Subject: press-tending robot for our stamping lines

We build stamping lines for car plants. At the head of each line a robot has to lift steel blanks off the washer with suction tooling and lay them in the first press, always level. We buy under a framework contract: 300 robots a year, each with its tooling but without the control cabinet, which we supply.

The largest blank is a body side of 3.25 × 1.71 m in 0.8 mm steel, 32 kg. Later tooling will be much heavier, so we need 445 kg at the tool face, tooling included, at 3.18 m from the slewing axis. Blanks are picked up and laid down 1.1 to 1.6 m above the floor, 2.5 m out. The washer stands straight behind the robot, so it must swing half a turn either way, and turn the blank half a turn either way. Speeds: 85°/s for the arm, 160°/s for turning the blank. It should repeat within 0.5 mm. A blank must not drop if one vacuum line fails.

The tool face is ISO 9409-1-200-6-M12. The foundation is 1.5 m square, and everything on it, blank included, must stay under 3.7 t. The cabinet gives 400 V; our handling cycle may draw 2.75 kW on average. The arm is washed down, so IP67, and ISO 10218-1 applies.

We aim at 60,000 euros apiece. You are machine builders with an iron foundry. We know that you are short of welders, and that this volume won't pay for press dies or large moulds.

**Design reasoning**

**445 kg at the end of 3.18 m**

The load at the tool face weighs 4.4 kN. If I put a shoulder pivot 300 mm ahead of the slewing axis, the load hangs 2.88 m from it. In a plain serial arm the shoulder drive would hold 445 × 9.81 × 2.88 = 12.6 kN·m for the load alone, before any iron.

So the elbow drive goes down to the shoulder too. It turns a 500 mm crank, and a rod parallel to the lower arm pulls the 500 mm tail of the upper arm. The upper arm's moment then goes to its own drive. The shoulder feels the load only through the 1,280 mm lower arm: 445 × 9.81 × 1.28 = 5.6 kN·m. The 1,350 mm upper arm asks 5.9 kN·m of the other drive. The two drives are so alike that one motor and one reducer serve both, which helps the price.

The blank must stay level. A six-axis wrist could do that, but each tilt drive would have to hold 445 kg 290 mm out, 1.27 kN·m. That is the class of the turning drive, whose motor and reducer weigh 40 kg. Two more would weigh 80 kg, against about 100 kg for a passive linkage, so they would hardly spare the shoulder, and they cost two more motors and reducers. At the price aimed at I use two passive parallelograms instead. One levelling rod runs beside each arm, with a triangular link at the elbow between them, so the wrist stays level without a drive. Four driven axes remain.

The rod can't work through dead centre, so the arms must stay 20° to 160° apart. At 20° from straight they span √(1,280² + 1,350² + 2 × 1,280 × 1,350 × cos 20°) = 2,590 mm. With 300 mm at the shoulder and 290 mm at the wrist that is 3,180 mm.

At full reach the wrist is level with the shoulder. The cups hang 775 mm below the tool face, so on a 1,500 mm pedestal they stand at 1,500 + 815 − 290 − 775 = 1,250 mm. At 2.5 m out, 1.1 m and 1.6 m both fall well inside the arms' ranges: the lower arm leans 50° and 36° of 85°, the upper one dips 46° and 31° of 120°.

**Taking the dead weight off the drives**

The arms weigh more than the load. Behind the crank I hang a cored iron weight of about 260 kg, roughly 0.9 m out, which gives 2.3 kN·m.

The lower arm gets a spring balancer. Three nested springs of 20, 16 and 12 mm wire have about 32 N/mm together. At 75° forward they pull some 20 kN on a 304 mm lever, or 6.1 kN·m. A second iron weight 0.9 m behind the shoulder would need about 690 kg for that. Against a balancer of about 125 kg, it would take the whole robot from 3.31 t to over 3.8 t, past the limit.

I estimate the remaining worst holding moments at 6.97 kN·m for the lower arm and 5.6 kN·m for the upper one.

**Drives**

Cycloidal reducers suit the stiffness and the 0.5 mm better than planetary ones with their larger play.

- Arm drives: 42 N·m × 204, with about 82% efficiency, gives 7 kN·m. 85°/s needs 2,890 rpm of the motor's 3,000.
- Slewing: 30 N·m × 185, at much the same efficiency, gives 4.6 kN·m, and 11.5 kN·m at peak. The load alone is 445 × 3.18² = 4,500 kg·m², so it reaches 85°/s in 0.6 s; the arm's own inertia adds to that. The reducer is hollow, so the cables rise through its middle.
- Blank turning: 12 N·m × 156, again less the losses, gives 1.55 kN·m, and 3.9 kN·m at peak. 445 kg spread over the blank's area is about 500 kg·m², so 160°/s takes 0.36 s at 4,160 rpm of 4,500.

**Iron where it pays, welding where it's simple**

At 300 a year a pattern pays for itself, and welders are scarce. Base, frame, both arms, crank, parallel rod, link and wrist are sand-cast in ductile iron, and the seats are bored afterwards. Cored boxes give closed sections: the lower arm has 17 mm walls, the upper arm 14 mm. Welding is left to the pedestal (two bent 10 mm shells between plates), the levelling rods and the balancer.

The parallel rod takes the hardest pull. With the arms 20° from straight the load's 5.8 kN·m acts on only 500 × sin 20° = 171 mm, which is 34 kN. With the arm's weight I estimate 49 kN, and 82 kN in motion. Its I-section of 92 × 64 mm with a 14 mm web has about 2,660 mm² left at its fixture holes, so the mean stress there is about 31 MPa, and about three times that at a hole's edge. The crank's arm is worse off: I estimate 160 MPa at its root. Its fatigue strength as cast has yet to be worked out, and the root thickened if that falls short.

The rod's bearings are sealed spherical rollers on 60 mm pins. The elbow and wrist run on taper rollers, preloaded by bushings ground to length or by lock nuts.

**Half a turn either way, and still a hard stop**

A fixed pin and a fixed lug would each take their own width out of the circle. Two 44 mm wide stops at 328 mm radius cost 15°. So the base's pin first swings a hanging dog aside, and the dog then lies on a jaw of the frame. The pin is the buffer. It bends in a crash, at an estimated 55 to 95 kN, and is replaced. At 85°/s the load alone brings ½ × 4,500 × 1.48² = 4.9 kJ, so the pin must give some 50 to 90 mm, and more for the arm's inertia. That it can isn't shown; if it can't, the stop needs a damper too.

The arms end on polyurethane blocks of 74 × 55 × 60 mm, nine in all. One of them catches the falling counterweight.

**Blank, air and cables**

Twenty-four 80 mm cups sit on an aluminium tube frame. At 0.6 bar one cup pulls up to 300 N, so half of them carry 3.6 kN against a blank of 314 N. Two vacuum circuits run to every manifold, and each cup's fitting shuts if it stands open.

The main harness hangs in a U inside the pedestal. About 1.47 m of it takes the 180° twist, 122° a metre. It goes on inside the lower arm and the rear half of the upper arm, comes out on top by the valves, and loops over to the wrist. The vacuum hoses loop outside, in conduit, to a rotary union under the tool face.

Motors, reducers, bearings, union, cups and valves are bought. O-rings close the gearbox and motor joints, gaskets the covers of the boards and the connector box, and lip seals the pivots. The brake release buttons lie in wells, where only a fingertip reaches them.

**Assembly and service**

The slewing gearbox and base are screwed to the frame from below, and the three are lowered over two guide sleeves onto the pedestal. Crank and lower arm go in together between the cheeks, and their gearboxes are pushed in from outside. Upper arm, parallel rod, counterweight, wrist, levelling rods and balancer follow, then harness and tooling.

The tooling comes off whole by six M10 screws, once its hoses and cable are unplugged from the union. Two M12 screws in the balancer's head hold its piston down for a change. Setting pins give each axis its zero.

**Check against the brief**

- 445 kg: missed, as long as the root of an elbow ear may hold a void. The holding torque is to be tested: the lower arm's drive holds an estimated 6.97 of 7.0 kN·m at 75°, so there is almost no margin for continuous holding there. A balancer 1% weak already overloads it, so before release the balancer needs more pull or the drive more torque. Only the peak torque is left for speeding up.
- Reach: met, 3,180 mm. Working heights of 1.1 and 1.6 m at 2.5 m: met.
- Level blank: met by the linkage.
- Turning: met, ±180° at the base and ±300° at the tool. A corner of the largest blank swings about 2.0 m round the tool's axis, so at 2.5 m out it could meet the pedestal or the frame. The controller therefore turns that blank only from 3.0 m out: the base's connector box reaches 0.77 m from the slewing axis, which makes 2.80 m with the corner's 2.03 m, and 0.2 m is left for the plugs. The cabinet is the buyer's, who must still be asked to set this limit.
- Speeds: met by the motors' rated speeds, as above; slewing needs 2,620 rpm of 3,000.
- Repeating within 0.5 mm: to be tested; there are no encoders on the output side.
- One vacuum line lost: met for the blank's weight; peeling in fast moves is to be tested.
- Tool face: met, six M12 on a 200 mm circle and a 250 mm spigot. Foundation: met, with a foot 1.3 m square.
- Mass: met with the present tooling, at an estimated 3.31 t. With the full 445 kg it comes to 3.65 t, only 50 kg under the limit, so that case is to be tested by weighing.
- 400 V: met. 2.75 kW average: to be tested.
- IP67 and ISO 10218-1: to be tested.
- 60,000 euros: not costed; castings, bought parts and hours must be priced before release. Four motors instead of six, and one arm drive used twice, serve it.
- 300 a year: patterns and jigs suit it, without press dies or large moulds.

Some spots are tight. The upper arm's usable range depends on the lower arm's. The counterweight passes the lower levelling rod at 13 mm, and can sway by about 6. The casting tolerance of its wings comes off the other 7, so this stays open: if too little is left, the pattern's wings must be narrower. The root of one elbow ear may hold a small casting void, which the first castings must show. That void I can't accept, because the ear carries the upper arm and its load: I won't release the lower arm until its mould gives a sound root, and every casting has to pass an ultrasonic test there. How that root has to be fed, chilled or cored is still to be worked out in the foundry, on trial castings. The model still has the ear root that may hold the void.

design.py (build123d, millimetres) builds the pieces and their assembly, and ends with product, the parts list, where each made piece names the folder of its shop programs. Its other words: bodies: what moves as one, the first standing still; joins: how the copies of a body hold; joints: a tree, each at 0 in the pose drawn; stops: copies that meet at the end of a range; loops: pins that close a linkage; couples: gears, screws, belts and cables; followers: pushed along until they touch; springs: their two ends; order: each copy with the way it comes from, and how far; show: about six seconds of the product at work; stands: false if it is held, hung or bolted down; mounted: what a wall, door or bench holds; pushed: stays until it is moved on; yearly: how many are made in a year; spec: the ratings, loads, sizes and flows of such a product; drives: what moves each axis; tools: tool points with their payload; harnesses: wires and cables with their ends, holds and runs, cut to length. Part 1 of 5:

FILE: design.py
"""Four-axis press-tending robot, 445 kg at 3.18 m, on its pedestal and with its suction tooling."""
import functools
import math
from dataclasses import dataclass

from build123d import *


# Each link is drawn with x forward, y to the robot's left (the balancer's side) and z up.
# Axes
AXIS_1, AXIS_2, AXIS_3, AXIS_4 = -50, 35, 33, 40  # axis 2 from the vertical, axis 3 down from the horizontal
RANGE_1, RANGE_2, RANGE_3, RANGE_4 = (-180, 180), (-42, 85), (-20, 120), (-300, 300)
PEDESTAL_H = 1500
SHOULDER_X, SHOULDER_Z = 300, 815
LOWER_ARM, UPPER_ARM, CRANK = 1280, 1350, 500
FLANGE_X, FLANGE_Z = 290, -290
FRONT_PIN = (395, 345)
REAR_PIN = (-420, 170)
BALANCER_PIN = (45, 305)
BALANCER_Y, UPPER_ROD_Y = 300, -190
LOWER_ROD_Y = -400

# Castings and fits
DRAFT, STOCK, LEAD_IN = 1.5, 3, 0.8
GROUND_EDGE, BRUSHED_EDGE = 0.5, 0.3  # edge breaks on flame-cut and on laser-cut plates that are too large to tumble
# The castings' machined rims and hole mouths are deburred by hand before painting, and are drawn sharp
PRESS, RING_PRESS, BEARING_FIT, PLAY = 0.08, 0.04, 0.01, 0.05
CORD, CORD_BED, CORD_ROOM = 3, 2.3, 8  # an O-ring in a rebate: its cord, and the rebate's depth and extra diameter
CIRCLIPS = {70: (73, 2.5), 90: (93.5, 3), 110: (114, 4)}  # DIN 472, by bore: groove and thickness
PITCH = {3: 0.5, 4: 0.7, 5: 0.8, 6: 1, 8: 1.25, 10: 1.5, 12: 1.75, 16: 2, 20: 2.5, 24: 3}
CLEARANCE = {3: 3.4, 4: 4.5, 5: 5.5, 6: 6.6, 8: 9, 10: 11, 12: 13.5, 16: 17.5, 20: 22, 24: 26}

# Pedestal
FOOT_SIDE, FOOT_T, ANCHOR_D = 1300, 30, 39
GUSSET_W, GUSSET_H, GUSSET_SPREAD = 220, 400, 200
TOP_L, TOP_W, TOP_T, TOP_CORNER = 880, 860, 42, 90  # its seats are milled down to this thickness after welding
SHELL_L, SHELL_W, SHELL_T, SHELL_CORNER, SHELL_R = 840, 820, 10, 110, 16
SHELL_H = PEDESTAL_H - FOOT_T - TOP_T
SLACK_W, SLACK_DEPTH = 220, 920  # the harness hangs in a U inside the pedestal

# Base
BASE_FRONT, BASE_REAR, BASE_END, BASE_W, BASE_H, BASE_WALL = 410, -335, -730, 800, 105, 18
NECK_R, NECK_TOP, NECK_UNDER = 212, 220, 190
BOX_REAR, BOX_W, BOX_H = -660, 460, 170  # connector box
FOOT_BOLTS = [(352, 282), (288, 346), (-213, 346), (-277, 282)]
FOOT_BOLT_Z = 102
COVER_T = 3

# Gearbox 1 and frame
GEAR_1_R, GEAR_1_UNDER, GEAR_1_PILOT, GEAR_1_SPIGOT, GEAR_1_BORE = 300, 295, 510, 220, 150
FLOOR_UNDER, FLOOR_TOP = 400, 450
MOTOR_1_ANGLE, MOTOR_1_Z = 127, 470
CHEEK_IN, CHEEK_OUT, CHEEK_FACE, CHEEK_R = 220, 335, 340, 235
CABLE_SLOT = (SHOULDER_X - 30, SHOULDER_Z - 331)
BOARD_BAY = (SHOULDER_X - 262, SHOULDER_Z - 228)
BAY_W, BAY_H, BAY_FLOOR, BAY_COVER_W, BAY_COVER_H = 80, 212, 236, 120, 250
GASKET_W, GASKET_T, GASKET_BED = 6, 2, 1.6
BOARD_PLUGS = (-55, 0, 55)
GUARD_AT, GUARD_W, GUARD_L, GUARD_T, BUTTON_PITCH, BUTTON_WELL = (-14, 45), 30, 116, 12, 22, 18
BUTTONS = [(GUARD_AT[0], GUARD_AT[1] + BUTTON_PITCH * k // 2) for k in (-3, -1, 1, 3)]

# Stop of axis 1: the base's pin swings a dog on the frame aside before it holds, which leaves a whole turn free.
# The pin is the buffer: in a crash it bends, under 55 to 95 kN, and is then renewed. The dog then puts up to 210 kN on a jaw cast on the frame, and 115 kN on its pivot.
STOP_R, STOP_ANGLE, STOP_Z, STOP_PIN_D, STOP_PIN_H = 328, 60, 150, 44, 142
STOP_SEAT = 80
DOG_R, DOG_Z, DOG_T, DOG_HUB, DOG_LEG, DOG_FOOT, DOG_SWING, DOG_OVERTRAVEL = 308, 565, 25, 45, 325, 42, 14, 1.5
DOG_PIN_D, DOG_SPIGOT_D, DOG_SPIGOT, DOG_WALL, DOG_BOSS, JAW_HALF, JAW_TOP = 60, 36, 40, 52, 78, 135, 468

# Gearboxes 2 and 3, measured out from the robot's middle plane
DRIVE_Y, DRIVE_SPIGOT, DRIVE_CIRCLE = 210, 160, 205
CASE_Y, CASE_PILOT, CASE_D, CASE_CIRCLE, CASE_FLANGE = 280, 324, 376, 350, 30
GEAR_COVER_D, GEAR_COVER_RIM, GEAR_COVER_H, GEAR_COVER_CIRCLE, GEAR_COVER_PILOT = 430, 18, 40, 406, 380

# Lower arm: height, rear, front, half width, corner radius
LOWER_ROWS = [(0, -80, 164, 134, 48), (290, -52, 172, 133, 52), (580, -36, 164, 134, 54),
              (850, -40, 140, 142, 50), (1080, -58, 106, 168, 40), (LOWER_ARM, -72, 72, 178, 26)]
ARM_WALL, FOOT_R, FOOT_HALF = 17, 172, 139
EAR_R, EAR_IN, EAR_OUT = 85, 125, 185
LOWER_CLIPS = [(85, 360), (75, 900)]
WEB_T = 14  # the webs that carry the cable clips

# Upper arm: station, underside, top, half width, corner radius
UPPER_ROWS = [(-400, 40, 122, 88, 26), (-300, 44, 212, 95, 30), (-190, 48, 304, 99, 34), (-70, 54, 340, 100, 34),
              (90, 60, 340, 100, 34), (310, 64, 310, 97, 34), (620, 36, 251, 89, 32), (920, -2, 185, 82, 30), (1225, -46, 116, 76, 28)]
UPPER_WALL, SADDLE_HALF, HUB_HALF, NOSE_HALF, NOSE_R, TAIL_R = 14, 113, 118, 72, 56, 66
UPPER_SLOTS = [(90, 215, 255, 72, -5), (525, 153, 240, 62, -9)]  # x, z, length, width, slope
UPPER_PANEL = [(778, 66), (1096, 8), (1112, 94), (790, 166)]
UPPER_HOLES = [(-120, 114), (350, 190), (344, 146), (510, 232), (698, 144), (688, 86), (1194, 52), (1182, -8)]
UPPER_CLIP = (170, 215)
VALVE_AT, VALVE_SLOPE = (690, 246), 12

# Crank, parallel rod and counterweight
CRANK_IN, CRANK_R, FORK_IN, FORK_OUT, FORK_R, FORK_BORE, WEIGHT_X = -150, 165, 42, 80, 72, 72, -690
ROD_END_R, ROD_DEPTH, ROD_HALF = 70, 92, 32
WEIGHT_BOLTS = [(y, z) for y in (-112, 112) for z in (50, -40)]
WEIGHT_PARTING, WEIGHT_WALL, LIFTING_EYES = -930, 52, (-100, 100)
WEIGHT_ROWS = {  # y: front top, ridge, rear top, rear, rear bottom, belly, front bottom
    135: [(-698, 92), (WEIGHT_PARTING, 196), (-1035, 172), (-1110, 30), (-1085, -140), (WEIGHT_PARTING, -150), (-704, -78)],
    245: [(-742, -18), (WEIGHT_PARTING, 78), (-1005, 70), (-1060, -30), (-1030, -180), (WEIGHT_PARTING, -190), (-786, -146)],
    365: [(-812, -66), (WEIGHT_PARTING, 24), (-962, 18), (-976, -110), (-952, -268), (WEIGHT_PARTING, -276), (-862, -270)]}

# Stops of axes 2 and 3: past each end of the range, a damper on a heel of the lower arm or crank meets a lug on the cheek
DAMPER_R, DAMPER_L, DAMPER_W, DAMPER_H, HEEL_IN = 213, 74, 55, 60, 152  # squeezed to half its height, a damper takes about 2 kJ
HEEL_OUT, DAMPER_Y, DAMPER_POINTS = HEEL_IN + DAMPER_W, HEEL_IN + DAMPER_W / 2, [(-18, 0), (18, 0)]
STOP_LUG, OVERTRAVEL = (-75, -45), 0.5  # degrees up from x
FLOOR_DAMPER_X, FLOOR_DAMPER_SEAT = -275, 6  # under a toe of the crank: it stops the falling counterweight within 3 degrees
ELBOW_RANGE, ELBOW_DAMPER_Y = (-70, 70), 68  # past either end, the fork of the upper arm or of the crank meets two dampers on the lower arm's back

# Elbow link, rod eyes and wrist
LINK_MID, LINK_HALF, LINK_HUB_R, LINK_IN, LINK_OUT = -262, 27, 76, -210, -310
EYE_D, EYE_T, EYE_OFF, EYE_NECK, EYE_SPIGOT, EYE_THROAT, EYE_CORE = 120, 50, 40, 110, 25, 80, 74
EYE_TRACK = 65
PIN_D, PIN_SEAT, ROD_D, ROD_WALL = 50, 48, 50, 5
ROD_SLEEVE_D, ROD_SLEEVE_L, WELD_ROOM = 60.3, 105, 20
BALANCER_SEAT = 80
WRIST_EAR_R, WRIST_IN, WRIST_WALL, WRIST_PAD, WRIST_OUT = 70, 80, 124, 128, 156
DRUM_R, DRUM_UNDER, DRUM_TOP, DRUM_BORE = 140, -208, -125, 200
MAST_IN, MAST_OUT = -95, -146
DISC_D, DISC_T = 280, 28
TOOL_CIRCLE, DISC_PILOT, DISC_RECESS, DISC_STEP = 200, 250, 125, 8  # ISO 9409-1-200-6-M12; at the zero of axis 4 its locating hole points forward
HOSE_POST, HOSE_GUIDE, LAMP_AT, BRACKET_T, CLIP_T = (122, -30), (505, -262), (372, 128), 8, 2

# Balancer, measured down from its upper eye
TUBE_D, TUBE_WALL, TUBE_TOP, TUBE_END, TUBE_THREAD = 229, 6, -140, -880, 220
PISTON_ROD_D, PISTON_T, PISTON_H = 50, 22, 778
# The springs are of ground 51CrV4 bar, shot peened and preset; the middle one is wound left-handed. Together they pull 14 to 23 kN.
# The whole range of axis 2 works them through about 300 MPa, up to 740, 790 and 805, and they are still 4 mm short of solid when its damper is spent.
SPRINGS = {"outer": dict(wire=20, outer=207, active_coils=15.5, free_length=1080),
           "middle": dict(wire=16, outer=162, active_coils=19.5, free_length=1085),
           "inner": dict(wire=12, outer=125, active_coils=25, free_length=1100)}
SPRING_STEP, SPRING_FLANGE, SPRING_GUIDE_L = 5, 4, 160

# Bearings: bore, outside, width
EYE_BEARING, ROD_BEARING, CRANK_BEARING = (50, 90, 23), (60, 110, 34), (80, 140, 40)
ELBOW_BEARING, LINK_BEARING, WRIST_BEARING = (70, 110, 25), (60, 95, 23), (50, 80, 20)
CUP_WIDTH = {ELBOW_BEARING: 19, LINK_BEARING: 17.5, WRIST_BEARING: 15.5}  # the taper bearings' outer rings, ISO 355
WRIST_CAGE, WRIST_CONE_SEAT, WRIST_CUP_SEAT = 4, 57, 77  # a 32010's abutments: its cage's room behind the cup, and the diameters that clear it at the rings' narrow faces
CRANK_FLOAT = 2  # the crank bearing's outer ring slides in its seat, as the two gearboxes locate arm and crank

# Tooling, from the tool face
SWIVEL_H, SPOOL_H, ADAPTER_T, SADDLE_X = 300, 76, 16, 130
BOOM_D, BOOM_FRONT, BOOM_REAR, CLAMP_H = 70, 1600, -1150, 48
BOOM_Z = -(SWIVEL_H + SPOOL_H + ADAPTER_T + CLAMP_H)
CLAMP_L, CLAMP_W, SOCKET_Y = 76, 210, 55
CROSS_D, BRANCH_D, STEM_D, STEM_L, BRANCH_DROP, STEM_OFF = 40, 25, 20, 280, 38, 28
CROSS_LONG, CROSS_SHORT, BRANCH_LONG, BRANCH_SHORT = 800, 560, 300, 200
CUP_D, CUP_H, CUP_Z = 80, 48, -775
STATIONS = {  # cross tube: the reach of each branch and the place of its cup across the boom
    1450: [(300, -690), (300, -170), (300, 240), (300, 430), (300, 820)],
    950: [(-200, -760), (200, -650), (200, -450), (200, 210), (300, 400), (200, 660)],
    400: [(-200, -600), (200, -420), (200, 350), (200, 690), (-200, 720)],
    -400: [(200, -740), (-200, -690), (200, 210), (200, 570)],
    -1000: [(200, -490), (-200, -180), (200, 310), (-200, 340)]}
SENSOR_AT = (950, 300, -130)
SENSOR_HEAD, SENSOR_LIFT, HOLDER_Z, HOLDER_TOP, SENSOR_ROD = 120, 30, 190, 316, 12  # it gives way as the cups' bellows close


def up(z, x=0, y=0):
    return Plane((x, y, z), (1, 0, 0), (0, 0, 1))


def down(z, x=0, y=0):
    return Plane((x, y, z), (1, 0, 0), (0, 0, -1))


def left(y, x=0, z=0):
    return Plane((x, y, z), (1, 0, 0), (0, 1, 0))


def right(y, x=0, z=0):
    return Plane((x, y, z), (1, 0, 0), (0, -1, 0))


def front(x, y=0, z=0):
    return Plane((x, y, z), (0, 1, 0), (1, 0, 0))


def rear(x, y=0, z=0):
    return Plane((x, y, z), (0, -1, 0), (-1, 0, 0))


def sides(y, x=0, z=0):
    return [left(y, x, z), right(-y, x, z)]


def polar(r, angle):
    return r * math.cos(math.radians(angle)), r * math.sin(math.radians(angle))


def circle(d, count, start=0):
    return [polar(d / 2, start + 360 * k / count) for k in range(count)]


def grid(w, h):
    return [(x, y) for x in (-w / 2, w / 2) for y in (-h / 2, h / 2)]


def on(planes, points, lift=0):
    """A plane at each of the points of each face."""
    planes = planes if isinstance(planes, list) else [planes]
    return [Plane(p.from_local_coords((x, y, lift)), p.x_dir, p.z_dir) for p in planes for x, y in points]


# The links' frames in the working pose
BASE_AT = Pos(0, 0, PEDESTAL_H) * Rot(0, 0, 180 - AXIS_1)
PEDESTAL_AT = BASE_AT * Pos(0, 0, -PEDESTAL_H)
FRAME_AT = BASE_AT * Rot(0, 0, AXIS_1)
SHOULDER_AT = FRAME_AT * Pos(SHOULDER_X, 0, SHOULDER_Z)
LOWER_AT = SHOULDER_AT * Rot(0, AXIS_2, 0)
CRANK_AT = SHOULDER_AT * Rot(0, AXIS_3, 0)
ROD_AT = CRANK_AT * Pos(-CRANK, 0, 0) * Rot(0, AXIS_2 - AXIS_3, 0)
ELBOW_AT = LOWER_AT * Pos(0, 0, LOWER_ARM) * Rot(0, -AXIS_2, 0)
UPPER_AT = ELBOW_AT * Rot(0, AXIS_3, 0)
WRIST_AT = UPPER_AT * Pos(UPPER_ARM, 0, 0) * Rot(0, -AXIS_3, 0)
FLANGE_AT = WRIST_AT * Pos(FLANGE_X, 0, FLANGE_Z)
TOOL_AT = FLANGE_AT * Rot(0, 0, AXIS_4)
LOWER_ROD_AT = SHOULDER_AT * Pos(REAR_PIN[0], LOWER_ROD_Y, REAR_PIN[1]) * Rot(0, AXIS_2, 0)
UPPER_ROD_AT = ELBOW_AT * Pos(FRONT_PIN[0], UPPER_ROD_Y, FRONT_PIN[1]) * Rot(0, 90 + AXIS_3, 0)
BALANCER_RUN = Vector(polar(LOWER_ARM, 90 - AXIS_2)) - Vector(BALANCER_PIN)
BALANCER_AT = ELBOW_AT * Pos(0, BALANCER_Y, 0) * Rot(0, math.degrees(math.atan2(BALANCER_RUN.X, BALANCER_RUN.Y)), 0)
PISTON_AT = BALANCER_AT * Pos(0, 0, -BALANCER_RUN.length)
SPRING_SEAT = TUBE_END + 6
SPRING_L = PISTON_H - BALANCER_RUN.length - SPRING_SEAT
VALVE_FACE = Plane(Pos(VALVE_AT[0], 0, VALVE_AT[1]) * Rot(0, VALVE_SLOPE, 0))


# Modelling aids
def joined(arcs):
    """The face inside arcs (start, middle or None, end) that straight lines join."""
    edges = []
    for (a, middle, b), (c, _, _) in zip(arcs, arcs[1:] + arcs[:1]):
        edges += [Edge.make_three_point_arc(a, middle, b)] if middle is not None else []
        edges += [Edge.make_line(b, c)] if (c - b).length > 1e-6 else []
    return Face(Wire(edges))


def outline(*corners, r=0):
    """A flat outline through corners (x, y) or (x, y, radius)."""
    points, arcs = [Vector(c[:2]) for c in corners], []
    for k, p in enumerate(points):
        radius = corners[k][2] if len(corners[k]) > 2 else r
        a, b = (points[k - 1] - p).normalized(), (points[(k + 1) % len(points)] - p).normalized()
        half = math.acos(a.dot(b)) / 2
        leg, rise = radius / math.tan(half), radius / math.sin(half) - radius
        arcs.append((p + a * leg, p + (a + b).normalized() * rise if radius else None, p + b * leg))
    return joined(arcs)


def oblong(x0, x1, y0, y1, r=0):
    return outline((x0, y0), (x1, y0), (x1, y1), (x0, y1), r=r)


def window(w, h, r, more=0):
    return oblong(-w / 2 - more, w / 2 + more, -h / 2 - more, h / 2 + more, r + more)


def belt(*circles):
    """The outline drawn anticlockwise round circles (x, y, radius); a negative radius is a hollow."""
    if len(circles) == 1:
        return Face(Wire.make_circle(circles[0][2], up(0, *circles[0][:2])))
    leave = [math.degrees(math.atan2(b[1] - a[1], b[0] - a[0]) - math.acos((a[2] - b[2]) / math.dist(a[:2], b[:2])))
             for a, b in zip(circles, circles[1:] + circles[:1])]
    arcs = []
    for k, (x, y, r) in enumerate(circles):
        sweep = (leave[k] - leave[k - 1]) % 360 - 360 * (r < 0)
        arcs.append(tuple(Vector(x, y) + Vector(polar(r, leave[k - 1] + sweep * f)) for f in (0, 0.5, 1)))
    return joined(arcs)


def boss(plane, shape, height, edge=0, draft=DRAFT):
    """A drafted extrusion of an outline, or of a circle of that radius, with a rounded top edge."""
    with BuildPart() as part:
        with BuildSketch():
            add(shape if isinstance(shape, Face) else belt((0, 0, shape)))
        extrude(amount=height, taper=draft)
        if edge:
            fillet(part.faces().sort_by(Axis.Z)[-1].edges(), edge)
    return part.part.solid().moved(plane.location)


def slab(shape, y0, y1, edge=0, draft=DRAFT):
    """A side view (x, z) drawn out from y0 to y1."""
    if y1 > y0:
        return boss(left(y0), shape.mirror(Plane.XZ), y1 - y0, edge, draft)
    return boss(right(y0), shape, y0 - y1, edge, draft)


def twin(shape, half, edge=0, mid=0):
    """A side view drawn out both ways from the parting."""
    return slab(shape, mid, mid + half, edge).fuse(slab(shape, mid, mid - half, edge))


def box_section(low, high, half, r, wall=0):
    """A rounded box section, crowned toward the parting at y = 0."""
    low, high, half, r = low + wall, high - wall, half - wall, max(r - wall, 8)
    lean = half * math.tan(math.radians(DRAFT + 0.5))
    return outline((low, 0), (low + lean, -half, r), (high - lean, -half, r), (high, 0), (high - lean, half, r), (low + lean, half, r))


def evenly(rows, count):
    """Rows at even steps of their first number, on curves through the given ones that never overshoot them."""
    rates = [[(v - u) / (b[0] - a[0]) for u, v in zip(a, b)] for a, b in zip(rows, rows[1:])]
    slopes = [rates[0], *([2 * p * q / (p + q) if p * q > 0 else 0 for p, q in zip(a, b)] for a, b in zip(rates, rates[1:])), rates[-1]]
    out = []
    for s in (rows[0][0] + (rows[-1][0] - rows[0][0]) * i / (count - 1) for i in range(count)):
        k = max(n for n in range(len(rows) - 1) if rows[n][0] <= s)
        h = rows[k + 1][0] - rows[k][0]
        t = (s - rows[k][0]) / h
        out.append([(1 - t) ** 2 * ((1 + 2 * t) * a + t * h * p) + t * t * ((3 - 2 * t) * b + (t - 1) * h * q)
                    for a, b, p, q in zip(rows[k], rows[k + 1], slopes[k], slopes[k + 1])])
    return out


def blend(sections, ruled=False):
    """A loft through (plane, outline) pairs."""
    return Solid.make_loft([shape.outer_wire().moved(plane.location) for plane, shape in sections], ruled)


def rooted(part, shape, r):
    """Adds a shape to the casting that is being built, with a fillet where the two meet."""
    add(shape)
    fillet(part.edges(Select.NEW), r)


def spun(points):
    """A solid of revolution about z through (radius, z) corners."""
    return Solid.revolve(outline(*points).moved(Plane.XZ.location), 360, Axis.Z)


@dataclass
class Holes:
    """Drilled, tapped or reamed holes that enter at each plane."""
    name: str
    at: list
    d: float
    depth: float
    through: bool = True
    pitch: float = 0
    reamed: bool = False

    @property
    def drill(self):
        return round(self.d - self.pitch - 0.3 * self.reamed + 0.01, 1)

    @property
    def drilled(self):
        return self.depth + (3 * self.pitch or (1 if self.through else 0.5 * self.reamed))

    def shape(self):
        r, core = self.d / 2, self.drill / 2
        if self.through:
            return spun([(0, 0), (r, 0), (r, -self.depth - 1), (0, -self.depth - 1)])
        step = [(core, -self.depth), (core, -self.drilled)] if core < r else []
        return spun([(0, 0), (r, 0), (r, -self.depth), *step, (0, -self.drilled - core / math.tan(math.radians(59)))])


def tapped(name, at, size, depth, through=False, pitch=None):
    return Holes(name, at, size, depth, through, pitch or PITCH[size])


def clear(name, at, size, depth):
    return Holes(name, at, CLEARANCE[size], depth)


@dataclass
class Seat:
    """A milled face, bore or pocket: a diameter or (width, height), cut from top above each plane to depth under it."""
    name: str
    at: list
    size: object
    depth: float = 0
    top: float = 0
    hollow: float = 0
    island: float = 0
    fit: bool = False

    def shape(self):
        if isinstance(self.size, tuple):
            w, h = self.size
            return boss(up(-self.depth), oblong(-w / 2, w / 2, -h / 2, h / 2, 11), self.depth + self.top, draft=0)
        r, inner = self.size / 2, self.island / 2
        mouth = [(r, -LEAD_IN), (r + LEAD_IN, 0)] if self.fit else [(r, self.top)]
        return spun([(inner, -self.depth), (r, -self.depth), *mouth, (inner, mouth[-1][1])])


def faced(name, at, size, **more):
    return Seat(name, at, size, top=STOCK + 0.5, **more)


class Groove(Seat):
    """A recess in the wall of a bore."""


def circlip_groove(at, bore):
    """For a circlip that lies on each plane."""
    d, t = CIRCLIPS[bore]
    return Groove("circlip groove", [p.offset(t + 0.15) for p in at], d, t + 0.15, hollow=bore)


def rebate(at, d, hollow):
    """For an O-ring round a spigot of this diameter."""
    return Seat("O-ring rebate", at, d + CORD_ROOM, CORD_BED, hollow=hollow)


def gasket_bed(plane, w, h):
    """For a flat gasket round an opening of this size."""
    return Seat("gasket bed", [plane], (w + 2 * GASKET_W, h + 2 * GASKET_W), GASKET_BED)


def sunk(planes, depth=CORD_BED):
    return [p.offset(-depth) for p in planes]


def machine(cuts):
    """Takes holes and seats out of the piece that is being built."""
    if cuts:
        add([cut.shape().moved(plane.location) for cut in cuts for plane in cut.at], mode=Mode.SUBTRACT)


@dataclass
class Turned:
    """Steps (diameter, up to z) from start along z, outside and inside; threads are (diameter, pitch, from, to)."""
    start: float
    outside: list
    inside: list = ()
    edge: float = 0.5
    threads: list = ()

    def side(self, steps, way):
        """One side's corners (radius, z) from the start on, with its outer edges chamfered."""
        points, z0 = [], self.start
        for k, (d, z1) in enumerate(steps):
            rises = [way * (d - steps[n][0]) / 2 if 0 <= n < len(steps) else math.inf for n in (k - 1, k + 1)]
            a, b = (min(self.edge, rise / 2) if rise > 0.4 and d else 0 for rise in rises)
            points += [(d / 2 - way * a, z0)] * (a > 0) + [(d / 2, z0 + a), (d / 2, z1 - b)] + [(d / 2 - way * b, z1)] * (b > 0)
            z0 = z1
        return points

    @property
    def end(self):
        return self.outside[-1][1]

    def section(self):
        inside = self.side(self.inside, -1) or [(0, self.start), (0, self.end)]
        return outline(*self.side(self.outside, 1), *inside[::-1]).moved(Plane.XZ.location)


def turned(sizes, cuts=()):
    with BuildPart() as part:
        revolve(sizes.section(), Axis.Z)
        machine(cuts)
    return part.part


def ring(bore, d, length, start=0):
    with BuildPart() as part:
        with BuildSketch(up(start)):
            Circle(d / 2)
            if bore:
                Circle(bore / 2, mode=Mode.SUBTRACT)
        extrude(amount=length)
    return part.part


def plate(shape, t, holes=(), cuts=(), edge=0):
    """A flat piece; holes are (diameter or outline, points), and edge breaks the outline above and below."""
    with BuildPart() as part:
        with BuildSketch():
            add(shape)
            for size, points in holes:
                with Locations(*points):
                    add(size if isinstance(size, Face) else belt((0, 0, size / 2)), mode=Mode.SUBTRACT)
        extrude(amount=t)
        machine(cuts)
        if edge:
            level = [e for e in part.edges() if e.bounding_box().size.Z < PLAY]
            chamfer([e for e in level if shape.outer_wire().distance_to(((e @ 0.5).X, (e @ 0.5).Y)) < PLAY], edge)
    return part.part


def octagon(length, width, corner, r=0):
    x, y = length / 2, width / 2
    return outline((x, corner - y), (x, y - corner), (x - corner, y), (corner - x, y),
                   (-x, y - corner), (-x, corner - y), (corner - x, -y), (x - corner, -y), r=r)


def finished(body, rooms, cuts):
    """A casting: its outer body, less what the cores leave open, less what is machined."""
    with BuildPart() as part:
        add(body)
        if rooms:
            add(rooms, mode=Mode.SUBTRACT)
        machine(cuts)
    return part.part


# Base: a hollow foot with a neck for gearbox 1 and a connector box behind
FOOT_POINTS = [(x, y * way) for x, y in FOOT_BOLTS for way in (1, -1)]
SLEEVE_POINTS, SLEEVE_D, SLEEVE_SEAT = [FOOT_POINTS[0], FOOT_POINTS[-1]], 35, 10  # two guide sleeves locate the base on the pedestal
STOP_PAD, SYNC_SHAFT_AT, SYNC_PAD = up(STOP_Z, *polar(STOP_R, STOP_ANGLE)), (30, 366), up(182, 225, -205)
SYNC_BLOCK_AT = on(SYNC_PAD, [(-10, 10)])
BOX_MID = BOX_REAR + 165
BOX_SCREWS = [(x, y) for x in (-142, 142) for y in range(-208, 209, 104)] + [(0, -208), (0, 208)]
SOCKET_FACE = rear(BOX_REAR, 0, BOX_H / 2)
SOCKET_SCREWS = [(u, v) for u in range(-184, 185, 92) for v in (-64, 64)]
BOX_MOUTH, SOCKET_MOUTH = (256, 384, 25), (340, 98, 20)  # width, height, corner radius
PANEL_CUTOUT, PANEL_POINTS = (112, 36), grid(130, 32)  # size 24 B, EN 175301-801, for the power socket and the cable transit
TUNNEL_FACE, TUNNEL, TRANSIT = rear(-385, 0, 60), (PANEL_CUTOUT[0], 42, 8), (147, 58, 5)  # the transit is screwed to a milled face round the cables' way out of the box
TRANSIT_T, TRANSIT_SQUEEZE = 17, 0.4
CARRIER_1_POINTS = circle(300, 18)
BASE_CLIP, EARTH_PADS = up(39, -440, -33), [up(30, -470, 140), up(30, -530, 150)]  # the earth pads are spot-faced and left bare
BASE_JIG = tapped("fixture holes", on(up(BASE_H), [(x, y) for x in (-120, 228) for y in (-348, 348)]), 8, BASE_WALL, True)
BASE_CUTS = [
    faced("feet", [down(0, x, y) for x in (292, -222) for y in (-275, 275)], (262, 272)),
    Seat("guide sleeves", [down(0, *p) for p in SLEEVE_POINTS], SLEEVE_D, SLEEVE_SEAT, fit=True),
    faced("screw seat in the neck", [down(NECK_UNDER)], 334, hollow=210),
    faced("gearbox face", [up(NECK_TOP)], 2 * NECK_R + 6, hollow=210),
    Seat("gearbox pilot", [up(NECK_TOP)], GEAR_1_SPIGOT, NECK_TOP - NECK_UNDER + 1, hollow=210, fit=True),
    Seat("bolt seats", on(up(FOOT_BOLT_Z), FOOT_POINTS + [SYNC_SHAFT_AT]), 58, top=6),
    faced("stop pad", [STOP_PAD], 98, hollow=40),
    Seat("stop pin bore", [STOP_PAD], PIN_D, STOP_SEAT + 2, hollow=40, fit=True),
    faced("calibration pad", [SYNC_PAD], 116),
    faced("cover face", [up(BOX_H, BOX_MID - 35)], (420, 470)),
    faced("connector plate seat", [SOCKET_FACE], (404, 158)),
    faced("earth pads", EARTH_PADS, 26),
    gasket_bed(up(BOX_H, BOX_MID), *BOX_MOUTH[:2]),
    gasket_bed(SOCKET_FACE, *SOCKET_MOUTH[:2]),
    clear("foot bolts", on(up(FOOT_BOLT_Z), FOOT_POINTS), 24, FOOT_BOLT_Z),
    clear("gearbox screws", on(up(NECK_TOP), CARRIER_1_POINTS), 16, NECK_TOP - NECK_UNDER),
    tapped("calibration shaft", [up(FOOT_BOLT_Z, *SYNC_SHAFT_AT)], 20, 28),
    tapped("calibration block", SYNC_BLOCK_AT, 16, 22, True),
    tapped("cover screws", on(up(BOX_H, BOX_MID), BOX_SCREWS), 6, 12),
    tapped("connector plate screws", on(SOCKET_FACE, SOCKET_SCREWS), 6, 12),
    tapped("cable transit screws", on(TUNNEL_FACE, PANEL_POINTS), 5, 13),
    tapped("cable clip and earth", [BASE_CLIP, *EARTH_PADS], 8, 14)]
TRANSIT_SEAT = faced("cable transit face", [TUNNEL_FACE], (TRANSIT[0] + 16, TRANSIT[1] + 16))


def base_plan(inset=0):
    x0, x1, y, corner = BASE_REAR + inset, BASE_FRONT - inset, BASE_W / 2 - inset, 120 - 0.6 * inset
    return octagon(x1 - x0, 2 * y, corner, 70 - inset).moved(Pos((x0 + x1) / 2, 0))


@functools.cache
def base_body():
    foot = up(-STOCK)
    with BuildPart() as part:
        add(boss(foot, base_plan(), BASE_H + STOCK, 10))
        rooted(part, spun([(0, 95), (316, 95), (300, 118, 20), (244, 150, 30), (NECK_R + 2, 190, 30), (NECK_R, NECK_TOP + STOCK), (0, NECK_TOP + STOCK)]), 12)
        rooted(part, boss(foot, oblong(BASE_END, BASE_REAR + 12, -BOX_W / 2, BOX_W / 2, 20), BOX_H + 2 * STOCK), 8)
        rooted(part, boss(SYNC_PAD.offset(-85), 60, 85 + STOCK, draft=4), 12)
        rooted(part, boss(STOP_PAD.offset(-52), 50, 52 + STOCK, draft=4), 6)
        with BuildPart(mode=Mode.SUBTRACT):  # the hollow underside, with a post at each bolt
            add(boss(SYNC_PAD.offset(-102), 42, 80, 8, 4))
            add(boss(foot.offset(-1), base_plan(BASE_WALL), BASE_H - BASE_WALL + STOCK + 1, 8))
            add(spun([(0, 80), (298, 80), (286, 102, 10), (230, 134, 20), (192, 168, 20), (188, NECK_UNDER - STOCK, 6), (108, NECK_UNDER - STOCK),
                      (106, NECK_TOP + 5), (0, NECK_TOP + 5)]))
            with Locations(*FOOT_POINTS):
                add(boss(down(BASE_H), octagon(56, 56, 16), BASE_H + STOCK), mode=Mode.SUBTRACT)
            add(boss(down(BASE_H, *SYNC_SHAFT_AT), 27, 50, 8), mode=Mode.SUBTRACT)
            add(boss(down(STOP_Z, *polar(STOP_R, STOP_ANGLE)), 50, STOP_SEAT + 6, 6), mode=Mode.SUBTRACT)
        for plane, half in ((front(BASE_FRONT - 40), 150), (right(BASE_W / 2 + 1, 35), 135)):  # reliefs between the feet
            add(boss(plane, outline((-half - 8, -5), (half + 8, -5), (half - 8, 22, 10), (8 - half, 22, 10)), BASE_W + 2, draft=0), mode=Mode.SUBTRACT)
        add(slab(outline((BASE_END - 1, -5), (BASE_REAR - 8, -5), (BASE_REAR - 14, 4), (BASE_END - 1, 4)), BOX_W, -BOX_W, draft=0), mode=Mode.SUBTRACT)
        add(boss(front(BASE_REAR - 20), outline((-150, -5), (150, -5), (144, 4), (-144, 4)), 50, draft=0), mode=Mode.SUBTRACT)
    return part.part


@functools.cache
def base_rooms():
    with BuildPart() as box:
        add(boss(down(BOX_H - 22), oblong(BOX_REAR + 22, BASE_REAR - 12, -208, 208, 25), BOX_H - 40, 8))
        add(boss(up(BOX_H - 30, BOX_MID), window(*BOX_MOUTH), 60))
        add(boss(SOCKET_FACE.offset(-30), window(*SOCKET_MOUTH), 40, draft=0))
        add(boss(TUNNEL_FACE.offset(-50), window(*TRANSIT, 3), 50 + STOCK, draft=0), mode=Mode.SUBTRACT)
        add(boss(TUNNEL_FACE.offset(-50), oblong(-TRANSIT[0] / 2, TRANSIT[0] / 2, -50, 0), 44, draft=0), mode=Mode.SUBTRACT)
        add(boss(TUNNEL_FACE.offset(-80), window(*TUNNEL), 90, draft=0))
        add([boss(BASE_CLIP.offset(-27), 20, 27, 3), *[boss(pad.offset(-20), 12.5, 20 + STOCK) for pad in EARTH_PADS]], mode=Mode.SUBTRACT)
        add(boss(SOCKET_FACE.offset(STOCK), oblong(-210, 210, -105, 130), 90, draft=0))
        add(slab(outline((BASE_END - 20, -STOCK), (BOX_REAR - 8, -STOCK), (BASE_END - 4, BOX_H + 10), (BASE_END - 20, BOX_H + 10)), 245, -245, draft=0))
    return [box.part, boss(STOP_PAD.offset(-STOP_SEAT - 15), 21, STOP_SEAT + 40, draft=0)]


def make_base():
    return finished(base_body(), base_rooms(), [BASE_JIG, TRANSIT_SEAT, *BASE_CUTS])


# Frame: a floor on gearbox 1, and two cheeks for gearboxes 2 and 3
def shoulder(x=0, z=0):
    return SHOULDER_X + x, SHOULDER_Z + z


def heel_swings(limits):
    return [Rot(0, -(lug + limit + way * OVERTRAVEL), 0) for way, lug, limit in zip((-1, 1), STOP_LUG, limits)]


def zero_spot(limits):
    """At the zero of axis 2 or 3, a setting pin passes here through the cheek into the rear heel"""
    spot = (heel_swings(limits)[0] * Pos(DAMPER_R, 0, -DAMPER_H - 34)).position
    return round(spot.X), round(spot.Z)


@dataclass(frozen=True)
class Stage:
    """A reducer's spur input stage. The pinion is drawn over its tips and the wheel at its roots"""
    module: float
    pinion: int
    wheel: int

    @property
    def tips(self):
        return self.module * (self.pinion + 2)

    @property
    def roots(self):
        return self.module * (self.wheel - 2.5)

    @property
    def centres(self):
        return self.module * (self.pinion + self.wheel) / 2


STAGE_1, STAGE_2, STAGE_4 = Stage(1.5, 36, 266), Stage(1.5, 22, 46), Stage(1.25, 23, 44)
MOTOR_1_AT = polar(STAGE_1.centres, MOTOR_1_ANGLE)
ZERO_PIN = 12
MAIN_MOTOR_PILOT, MOTOR_SPIGOT, MAIN_MOTOR_POINTS = 180, 4, circle(215, 4, 45)  # IEC flange FF215
CASE_1_POINTS, CASE_POINTS = circle(556, 24, 7.5), circle(CASE_CIRCLE, 24, 7.5)
GEAR_COVER_POINTS = circle(GEAR_COVER_CIRCLE, 12, 15)
GUIDE_D, GUIDE_POINTS, GUIDE_Z = 130, circle(150, 3, 60), FLOOR_TOP + 4
BAY_FACE, BAY_SCREWS = left(CHEEK_FACE, *BOARD_BAY), [(u, v) for u in (-52.5, 52.5) for v in (-110, 0, 110)]
BLOCK_FACE, BLOCK_SCREWS = left(CHEEK_FACE, -60, 427), [(-125, 0), (125, 0)]
POST_FACE, POST_SCREWS = up(GUIDE_Z, 108), [(0, -20), (0, 20)]
FLOOR_CLIPS = [up(FLOOR_TOP + 14, CABLE_SLOT[0] + 25, y) for y in (165, -165)]
FRAME_PINS = [left(BALANCER_Y - EYE_OFF, *shoulder(*BALANCER_PIN)), right(LOWER_ROD_Y + EYE_OFF, *shoulder(*REAR_PIN))]
DOG_FACE = Plane(Rot(0, 0, STOP_ANGLE + 180) * front(DOG_R, 0, DOG_Z).location)
DOG_WAIST, DOG_TOE = (Vector(-STOP_PIN_D / 2 - STOP_R * math.radians(DOG_OVERTRAVEL), -depth).rotate(Axis.Z, DOG_SWING) for depth in (DOG_LEG - DOG_FOOT, DOG_LEG))
JAW_FLANK = [tuple(Vector(DOG_WAIST.X, -depth).rotate(Axis.Z, DOG_SWING))[:2] for depth in (200, 80)]
FLOOR_DAMPER_FACE = Plane((FLOOR_DAMPER_X, 0, FLOOR_TOP - FLOOR_DAMPER_SEAT), (0, 1, 0), (0, 0, 1))
FLOOR_PLUGS = on(up(FLOOR_TOP), [polar(225, a) for a in (185, 205)])  # to fill gearbox 1 and to gauge its level
FRAME_JIG = [Holes("fixture holes in the floor", on(up(FLOOR_TOP), [(x, y) for x in (325, 360) for y in (-120, 120)] + [polar(311, a) for a in (158, 168, 192, 208)]), 8, 47),
             Holes("fixture holes in the cheeks", [p for at in ((-170, -210), (-170, -325), (-120, -265), (75, -250), (62, -310)) for p in sides(CHEEK_OUT, *shoulder(*at))], 8, 24)]
FRAME_LEGS, LEG_ROOT, LEG_TOP = (-330, -60), CHEEK_R + 2, BALANCER_PIN[1] + 52  # it stands on these upside down until they are milled off
LEG_IN = 40 - CHEEK_OUT  # each leg is fed through a neck nearly as thick as itself
FRAME_CUTS = [
    Seat("fixture legs", [right(LOWER_ROD_Y + EYE_OFF, *shoulder(x, LEG_ROOT + 65)) for x in FRAME_LEGS], (60, 130), LEG_IN + 1 - LOWER_ROD_Y - EYE_OFF, STOCK + 0.5),
    faced("gearbox 1 face", [down(FLOOR_UNDER)], 2 * GEAR_1_R + 12, hollow=490),
    Seat("gearbox 1 pilot", [down(FLOOR_UNDER)], GEAR_1_PILOT, 9, hollow=490, fit=True),
    Seat("cable guide bore", [down(FLOOR_UNDER + 28)], GUIDE_D, 31, hollow=120),
    faced("cable guide face", [up(GUIDE_Z, 22)], (232, 176)),
    rebate([up(GUIDE_Z)], GUIDE_D, 120),
    faced("motor 1 face", [up(MOTOR_1_Z, *MOTOR_1_AT)], 200),
    faced("motor 1 screw seats", on(up(MOTOR_1_Z, *MOTOR_1_AT), MAIN_MOTOR_POINTS), 34),
    Seat("motor 1 pilot", [up(MOTOR_1_Z, *MOTOR_1_AT)], MAIN_MOTOR_PILOT, MOTOR_SPIGOT + CORD_BED, fit=True),
    Seat("pinion hole", [up(MOTOR_1_Z - MOTOR_SPIGOT - CORD_BED, *MOTOR_1_AT)], 62, 60),
    Seat("damper seat", [FLOOR_DAMPER_FACE], (DAMPER_L + 8, DAMPER_W + 8), top=FLOOR_DAMPER_SEAT),
    faced("gear cover faces", sides(CHEEK_FACE, *shoulder()), GEAR_COVER_D + 8, hollow=368),
    rebate(sides(CHEEK_FACE, *shoulder()), GEAR_COVER_PILOT, 368),
    Seat("gear cover pilots", sunk(sides(CHEEK_FACE, *shoulder())), GEAR_COVER_PILOT, CHEEK_FACE - CORD_BED - CASE_Y - STOCK, hollow=368, fit=True),
    Seat("gearbox shoulders", sides(CASE_Y, *shoulder()), GEAR_COVER_PILOT - 2, top=STOCK, hollow=314),
    Seat("gearbox pilots", sides(CASE_Y, *shoulder()), CASE_PILOT, 44, hollow=314, fit=True),
    faced("board bay face", [BAY_FACE], (BAY_COVER_W + 8, BAY_COVER_H + 8)),
    gasket_bed(BAY_FACE, BAY_W, BAY_H),
    faced("damper block face", [BLOCK_FACE], (310, 50)),
    faced("pin bosses", FRAME_PINS, 84, hollow=40),
    Seat("balancer pin bore", FRAME_PINS[:1], PIN_D, BALANCER_SEAT + 1, hollow=40, fit=True),
    Seat("rod pin bore", FRAME_PINS[1:], PIN_D, PIN_SEAT + 8, hollow=40, fit=True),
    tapped("gearbox 1 screws", on(down(FLOOR_UNDER), CASE_1_POINTS), 12, 28),
    tapped("motor 1 screws", on(up(MOTOR_1_Z, *MOTOR_1_AT), MAIN_MOTOR_POINTS), 12, 20),
    tapped("cable guide screws", on(up(GUIDE_Z), GUIDE_POINTS), 6, 15),
    tapped("cable post and clips", on(POST_FACE, POST_SCREWS) + FLOOR_CLIPS, 8, 13),
    tapped("oil plugs", FLOOR_PLUGS, 20, 21, True, 1.5),
    Holes("stop dog spigot", [DOG_FACE], DOG_SPIGOT_D, DOG_SPIGOT + 1, False),
    tapped("stop dog screw", [DOG_FACE], 20, DOG_BOSS, True),
    tapped("damper screws", on(FLOOR_DAMPER_FACE, DAMPER_POINTS), 8, 14),
    tapped("gearbox screws", on(sides(CASE_Y, *shoulder()), CASE_POINTS), 12, 28),
    tapped("gear cover screws", on(sides(CHEEK_FACE, *shoulder()), GEAR_COVER_POINTS), 10, 20),
    tapped("board cover screws", on(BAY_FACE, BAY_SCREWS), 6, 13),
    tapped("damper block screws", on(BLOCK_FACE, BLOCK_SCREWS), 12, 22),
    Holes("zero pin holes", [left(CHEEK_OUT, *shoulder(*zero_spot(RANGE_2))), right(-CHEEK_OUT, *shoulder(*zero_spot(RANGE_3)))], ZERO_PIN, CHEEK_OUT - CHEEK_IN, reamed=True),
    Holes("grommet holes", on(left(BAY_FLOOR, *BOARD_BAY), [(0, v) for v in BOARD_PLUGS]), 32, BAY_FLOOR - CHEEK_IN)]
CHEEKS = {1: [(0, 0, CHEEK_R), (-296, -112, 30), (-296, -380, 30), (66, -380, 30)],
          -1: [(0, 0, CHEEK_R), (*REAR_PIN, 62), (-420, -150, -120), (-270, -380, 30), (66, -380, 30)]}
CHEEK_POCKETS = {1: [outline((-196, -148), (-196, -354), (76, -354), (138, -176), (0, -256, 200), r=14),
                     outline((-296, -102), (-200, -102), (-222, 30), r=12)],
                 -1: [outline((-272, -110), (-276, -354), (76, -354), (138, -180), (-95, -282, 200), (-215, -110), r=14),
                      outline((-98, 212), (-445, 208), (-445, 140), (-282, -85), (-222, -85), (-266, 100, 200), r=12)]}


def at_shoulder(shape):
    return shape.moved(Pos(*shoulder()))


@functools.cache
def frame_body():
    lug = outline(polar(182, STOP_LUG[1]), polar(182, STOP_LUG[0]), polar(252, STOP_LUG[0]), polar(246, STOP_LUG[1]), r=8)
    with BuildPart() as part:
        add(boss(up(FLOOR_UNDER + 3), belt((0, 0, 320), (355, -262, 30), (355, 300, 30), (-190, 303, 30)), FLOOR_TOP - FLOOR_UNDER - 3, 5, 0))
        add(boss(down(FLOOR_UNDER + 5), GEAR_1_R + 2, 5 + STOCK))
        add(boss(up(FLOOR_TOP - 2, 22), oblong(-110, 110, -84, 84, 40), GUIDE_Z + STOCK - FLOOR_TOP + 2))
        motor_pad = up(FLOOR_TOP - 8, *MOTOR_1_AT)
        for plane, r in [(motor_pad, 99)] + [(p, 16) for p in on(motor_pad, MAIN_MOTOR_POINTS)]:
            add(boss(plane, r, MOTOR_1_Z + STOCK - FLOOR_TOP + 8))
        for plane in FLOOR_CLIPS:
            rooted(part, boss(plane.offset(-16), 16, 16, 2), 5)
        for way, face in zip((1, -1), sides(CHEEK_OUT - 20, *shoulder())):
            rooted(part, slab(at_shoulder(belt(*CHEEKS[way])), way * CHEEK_IN, way * CHEEK_OUT, 15), 2.5)
            add(boss(face, GEAR_COVER_D / 2 + 1, CHEEK_FACE + STOCK - CHEEK_OUT + 20))
            rooted(part, slab(at_shoulder(lug), way * (CHEEK_IN + 2), way * HEEL_IN, 5), 4)
        rooted(part, slab(at_shoulder(belt((*BALANCER_PIN, 52), (-95, 190, 18), (135, 165, 18))), CHEEK_IN, BALANCER_Y - EYE_OFF - 4, 5), 6)
        for x in FRAME_LEGS:
            add(slab(at_shoulder(oblong(x - 17, x + 17, CHEEK_R - 15, LEG_ROOT + 30)), LEG_IN, 12 - CHEEK_OUT))
            add(slab(at_shoulder(oblong(x - 15, x + 15, LEG_ROOT + 4, LEG_TOP)), LEG_IN, LOWER_ROD_Y + EYE_OFF - STOCK))
        add(boss(FRAME_PINS[0].offset(-12), 39, 12 + STOCK))
        add(slab(at_shoulder(belt((*BALANCER_PIN, 46))), CHEEK_IN + 2, BALANCER_Y - EYE_OFF - BALANCER_SEAT, 5))
        rooted(part, boss(FRAME_PINS[1].offset(-30), 41, 30 + STOCK), 6)
        for way in (1, -1):
            cove = [(136, -8), (CHEEK_IN + 6, -8), (CHEEK_IN + 6, 82), (CHEEK_IN - 7, 82), (CHEEK_IN - 7, 1, 74), (136, 1)]
            add(boss(Plane(Pos(378, 0, FLOOR_TOP - 4) * Rot(0, 20, 0) * rear(0).location), outline(*[(way * y, *more) for y, *more in cove]), 20, draft=0))
        under, eaves = FLOOR_UNDER + 3 - DOG_Z, JAW_TOP - DOG_Z
        gable = [(JAW_HALF, under), (JAW_HALF, eaves), (DOG_HUB - 8, DOG_HUB + 5, 25)]
        add(boss(DOG_FACE.offset(-DOG_WALL), outline(*gable, *[(-u, *more) for u, *more in gable[::-1]]), DOG_WALL, draft=0))
        add(boss(DOG_FACE.offset(-DOG_BOSS), 26, DOG_BOSS, draft=0))
        add(boss(DOG_FACE, oblong(-JAW_HALF, JAW_HALF, under, eaves), DOG_T + 2, draft=0))
        add(boss(BAY_FACE.offset(-20), oblong(-BAY_COVER_W / 2, BAY_COVER_W / 2, -BAY_COVER_H / 2, BAY_COVER_H / 2, 12), 20 + STOCK))
        add(boss(BLOCK_FACE.offset(-20), oblong(-150, 150, -21, 21, 8), 20 + STOCK))
        add(boss(left(CHEEK_OUT - 2, *shoulder(-25, -265)), oblong(-62, 55, -27, 27, 5), 5))  # land for the rating plate
    return part.part


@functools.cache
def frame_rooms():
    rooms = [spun([(0, 380), (248, 380), (248, FLOOR_UNDER + 29, 4), (61, FLOOR_UNDER + 29), (61, 475), (0, 475)]),
             boss(left(BAY_FLOOR, *BOARD_BAY), oblong(-BAY_W / 2, BAY_W / 2, -BAY_H / 2, BAY_H / 2, 10), 127, draft=0),
             boss(FRAME_PINS[0].offset(-BALANCER_SEAT - 10), 21, BALANCER_SEAT + 35, draft=0), boss(FRAME_PINS[1].offset(-60), 21, 85, draft=0),
             boss(DOG_FACE, outline(*JAW_FLANK, *[(-u, v) for u, v in JAW_FLANK[::-1]]), DOG_T + 5, draft=0)]
    for way, face, slot in zip((1, -1), sides(0, *shoulder()), sides(CHEEK_IN - 10, *CABLE_SLOT)):
        rooms.append(spun([(0, CHEEK_IN - 10), (174, CHEEK_IN - 10), (174, CASE_Y - 43), (158, CASE_Y - 43), (158, CASE_Y + STOCK), (186, CASE_Y + STOCK),
                           (186, CHEEK_FACE + 23), (0, CHEEK_FACE + 23)]).moved(face.location))
        rooms.append(boss(slot, oblong(-75, 75, -32, 32, 31), 153, draft=0))
        rooms.append(slab(at_shoulder(belt(*[(*polar(208, sum(STOP_LUG) / 2 + a), 16) for a in (-4, 4)])), way * (HEEL_IN - 1), way * (CHEEK_IN + 4), 8))  # the stop lug is cored
        for pocket in CHEEK_POCKETS[way]:
            rooms.append(slab(at_shoulder(pocket), way * (CHEEK_IN - 1), way * (CHEEK_OUT - 22), 6).cut(boss(left(-CHEEK_OUT, *shoulder(*REAR_PIN)), 46, 32)))
        rooms.append(boss(Plane(Pos(SHOULDER_X, way * (CHEEK_IN + 52), SHOULDER_Z) * Rot(0, 68, 0)).offset(CHEEK_R - 28), oblong(-30, 30, -34, 34, 12), 50, draft=0))  # sling pocket
    return rooms

def make_frame():
    return finished(frame_body(), frame_rooms(), FRAME_JIG + FRAME_CUTS)


# Gear cover of axes 2 and 3
PLUG_POINTS, PLUG_Z = [polar(160, a) for a in (90, 210, 330)], 34
GEAR_COVER_CUTS = [
    faced("spigot end", [down(-8)], GEAR_COVER_PILOT + 12, hollow=344),
    Seat("joint face and spigot", [down(0)], GEAR_COVER_D + 6, top=8, island=GEAR_COVER_PILOT - 2 * PLAY),
    faced("motor face", [up(GEAR_COVER_H)], 254, hollow=56),
    Seat("motor pilot", [up(GEAR_COVER_H)], MAIN_MOTOR_PILOT, MOTOR_SPIGOT + CORD_BED, hollow=56, fit=True),
    Seat("screw seats", on(up(GEAR_COVER_RIM - 4), GEAR_COVER_POINTS), 25, top=5),
    clear("rim screws", on(up(GEAR_COVER_RIM - 4), GEAR_COVER_POINTS), 10, GEAR_COVER_RIM - 4),
    tapped("motor screws", on(up(GEAR_COVER_H), MAIN_MOTOR_POINTS), 12, 20),
    tapped("oil plugs", on(up(PLUG_Z), PLUG_POINTS), 20, 38, True, 1.5)]


@functools.cache
def gear_cover_body():
    r, top = GEAR_COVER_D / 2, GEAR_COVER_H + STOCK
    with BuildPart() as part:
        with BuildSketch(Plane.XZ):
            add(outline((31, 20), (128, 20, 20), (172, 0, 6), (174, -8 - STOCK), (193, -8 - STOCK), (194, -STOCK), (r, -STOCK),
                        (r - 1, GEAR_COVER_RIM, 3), (188, GEAR_COVER_RIM, 10), (125, top - 6), (124, top), (30, top)))
        revolve(axis=Axis.Z)
        with Locations(*PLUG_POINTS):
            rooted(part, boss(up(GEAR_COVER_RIM), 21, PLUG_Z - GEAR_COVER_RIM, 2, 5), 4)
        with Locations(*MAIN_MOTOR_POINTS):  # bosses that keep the motor's screws out of the oil
            add(boss(down(22), 13, 16, 4, 5))
    return part.part


def make_gear_cover():
    return finished(gear_cover_body(), [], GEAR_COVER_CUTS)


def heels(limits, side):
    """For each end of a range, the heel and the face of it that carries the damper."""
    found, tip = [], DAMPER_R + DAMPER_L / 2
    for way, swing in zip((-1, 1), heel_swings(limits)):
        shape = outline(*[(x, way * (DAMPER_H + z)) for x, z in ((100, 0), (tip + 2, 0), (tip - 24, 60), (20, 80))[::way]], r=5)
        face = Pos(DAMPER_R, side * HEEL_IN, way * DAMPER_H) * Rot(way * side * DRAFT, 0, 0) * (up if way < 0 else down)(0, 0, side * (DAMPER_Y - HEEL_IN)).location
        found.append((slab(shape, side * HEEL_IN, side * HEEL_OUT).moved(swing), Plane(swing * face)))
    return found


# Lower arm: a hollow box between a drum on gearbox 2 and the elbow fork
ARM_HEELS, ARM_DAMPER_FACES = map(list, zip(*heels(RANGE_2, 1)))
FORK_BEHIND, FORK_ALONG = polar(CRANK, ELBOW_RANGE[1] + OVERTRAVEL)
ELBOW_PADS = [rear(round(DAMPER_H + r - FORK_BEHIND), 0, round(z)) for r, z in ((FORK_R, FORK_ALONG), (TAIL_R, LOWER_ARM - FORK_ALONG))]
ELBOW_PAD = (2 * ELBOW_DAMPER_Y + DAMPER_W + 6, DAMPER_L + 6, 4)
ELBOW_DAMPER_FACES = [Plane(p.origin, (0, 0, 1), p.z_dir) for p in on(ELBOW_PADS, [(-ELBOW_DAMPER_Y, 0), (ELBOW_DAMPER_Y, 0)])]
DRIVE_POINTS = circle(DRIVE_CIRCLE, 18)
ELBOW_FACES = sides(EAR_OUT, 0, LOWER_ARM)
ELBOW_SEAT = 145
LOWER_CLIP_FACES = [right(-WEB_T / 2, *at) for at in LOWER_CLIPS]
JOURNAL_FACE = right(-FOOT_HALF - 4)
LOWER_JIG = Holes("fixture holes", [p for at in ((10, 250), (105, 250), (0, 990), (62, 990)) for p in sides(170, *at)], 8, 70)
LOWER_CUTS = [
    faced("gearbox face", [left(DRIVE_Y)], 304, hollow=150),
    Seat("gearbox pilot", [left(DRIVE_Y)], DRIVE_SPIGOT, 8, hollow=150, fit=True),
    faced("crank bearing face", [JOURNAL_FACE], 196, hollow=120),
    Seat("crank bearing seat", [JOURNAL_FACE], CRANK_BEARING[1] + 0.07, CRANK_BEARING[2] + CRANK_FLOAT, hollow=120, fit=True),  # F7
    faced("elbow faces", ELBOW_FACES, 156, hollow=90),
    Seat("elbow bearing seats", ELBOW_FACES, ELBOW_BEARING[1] - RING_PRESS, EAR_OUT - ELBOW_SEAT, hollow=90, fit=True),
    Seat("elbow seal seats", sides(ELBOW_SEAT, 0, LOWER_ARM), 100, ELBOW_SEAT - EAR_IN + 1, hollow=90, fit=True),
    tapped("gearbox screws", on(left(DRIVE_Y), DRIVE_POINTS), 16, 28),
    tapped("damper screws", on(ARM_DAMPER_FACES + ELBOW_DAMPER_FACES, DAMPER_POINTS), 8, 14),
    Holes("zero pin hole", [left(HEEL_OUT, *zero_spot(RANGE_2))], ZERO_PIN, 20, False, reamed=True),
    Holes("clip access", [right(-170, *at) for at in LOWER_CLIPS], 24, 70),
    tapped("clip screws", LOWER_CLIP_FACES, 8, WEB_T, True)]


def lower_loft(wall=0):
    return blend([(up(z), box_section(low, high, min(half, 150) if wall else half, r, wall)) for z, low, high, half, r in evenly(LOWER_ROWS, 8)])


@functools.cache
def lower_arm_body():
    with BuildPart() as part:
        add(lower_loft())
        rooted(part, twin(belt((0, 0, FOOT_R)), FOOT_HALF, 14), 12)
        add(twin(belt((0, LOWER_ARM, EAR_R)), EAR_OUT - 3, 5))
        rooted(part, boss(left(FOOT_HALF - 10), 150, DRIVE_Y + STOCK - FOOT_HALF + 10), 6)
        add(boss(JOURNAL_FACE.offset(-10), 95, 10 + STOCK))
        for face in ELBOW_FACES:
            add(boss(face.offset(-10), 73, 10 + STOCK))
        add(ARM_HEELS)
        add([boss(pad.offset(-16), window(*ELBOW_PAD), 16, draft=0) for pad in ELBOW_PADS])
        add([boss(pad, window(*ELBOW_PAD, 3), 12, draft=-30) for pad in ELBOW_PADS], mode=Mode.SUBTRACT)
    return part.part


@functools.cache
def lower_arm_rooms():
    with BuildPart() as room:
        add(lower_loft(ARM_WALL))
        add(boss(up(LOWER_ARM - 150), oblong(-200, 200, -200, 200), 200, draft=0), mode=Mode.SUBTRACT)
        add(boss(front(-120), oblong(-EAR_IN, EAR_IN, LOWER_ARM - 190, LOWER_ARM + 170, 45), 270, draft=0))  # the fork's gap
        add(boss(right(EAR_OUT + 25, 0, LOWER_ARM), 46, 2 * EAR_OUT + 50, draft=0))
        add(twin(belt((18, LOWER_ARM - 185, 42), (10, LOWER_ARM - 118, 32)), EAR_IN + 24, 10))
        add(boss(JOURNAL_FACE.offset(-47), 97, 47), mode=Mode.SUBTRACT)  # hub of the crank's bearing
        add(spun([(0, -168), (62, -168), (62, -96), (90, -96, 6), (94, -120, 8), (153, -120, 10), (153, 120, 10), (122, 120), (122, DRIVE_Y - 46, 8), (76, DRIVE_Y - 46),
                  (76, DRIVE_Y + 25), (0, DRIVE_Y + 25)]).moved(left(0).location))
        for pad in ELBOW_PADS:  # a thicker wall and a cross rib take the dampers' blow into the side walls
            add([boss(pad.offset(-deep), window(400, high, 1), deep, draft=0) for deep, high in ((24, DAMPER_L), (60, ARM_WALL))], mode=Mode.SUBTRACT)
        add(boss(front(-195), oblong(-82, 82, -230, 70, 45), 390, draft=0))  # cable mouth
        add(boss(front(-195), oblong(-66, 66, -100, 250, 45), 190, draft=0))
        for x, z in LOWER_CLIPS:
            add(twin(belt((x, z, 18), (x + 90, z, 40)), WEB_T / 2), mode=Mode.SUBTRACT)
    return [room.part]


def make_lower_arm():
    return finished(lower_arm_body(), lower_arm_rooms(), [LOWER_JIG, *LOWER_CUTS])


# Crank: a disc on gearbox 3, a bellied arm, and a fork with the counterweight's seat
CRANK_ROWS = [(-85, -204, -154, -128, 105), (-140, -204, -153, -152, 104), (-190, -204, -150, -160, 85), (-295, -190, -118, -150, 28),
              (-395, -150, -74, -126, 36), (-490, -108, -48, -100, 64), (-585, -76, -46, -64, 60)]  # x, y from and to, z from and to
WEIGHT_FLANGE = 46
FORK_WEB_TOP, FORK_WEB_T, FORK_WEB_REAR, FORK_WEB_HALF = -76, 24, -615, FORK_OUT - 2  # under the rod's eye a web ties the left ear to the arm
FORK_WEB = [(FORK_WEB_REAR, FORK_WEB_HALF), (FORK_WEB_REAR, -FORK_WEB_HALF), (-CRANK, -FORK_WEB_HALF), (-260, -170), (-260, -140), (-445, -30, 150), (-462, FORK_WEB_HALF)]
CRANK_TOE = Rot(0, OVERTRAVEL - RANGE_3[0], 0) * Pos(FLOOR_DAMPER_X - SHOULDER_X, 0, FLOOR_DAMPER_FACE.origin.Z + DAMPER_H - SHOULDER_Z)
CRANK_HEELS, CRANK_DAMPER_FACES = map(list, zip(*heels(RANGE_3, -1)))
CRANK_JIG = Holes("fixture holes", on(right(-DRIVE_Y), [polar(153, a) for a in (-90, -60, -30, 0, 30, 60, 120)])
                  + [*sides(FORK_OUT, -605, 40), *sides(FORK_OUT, -605, -40)], 8, 72)  # they keep out of the arm
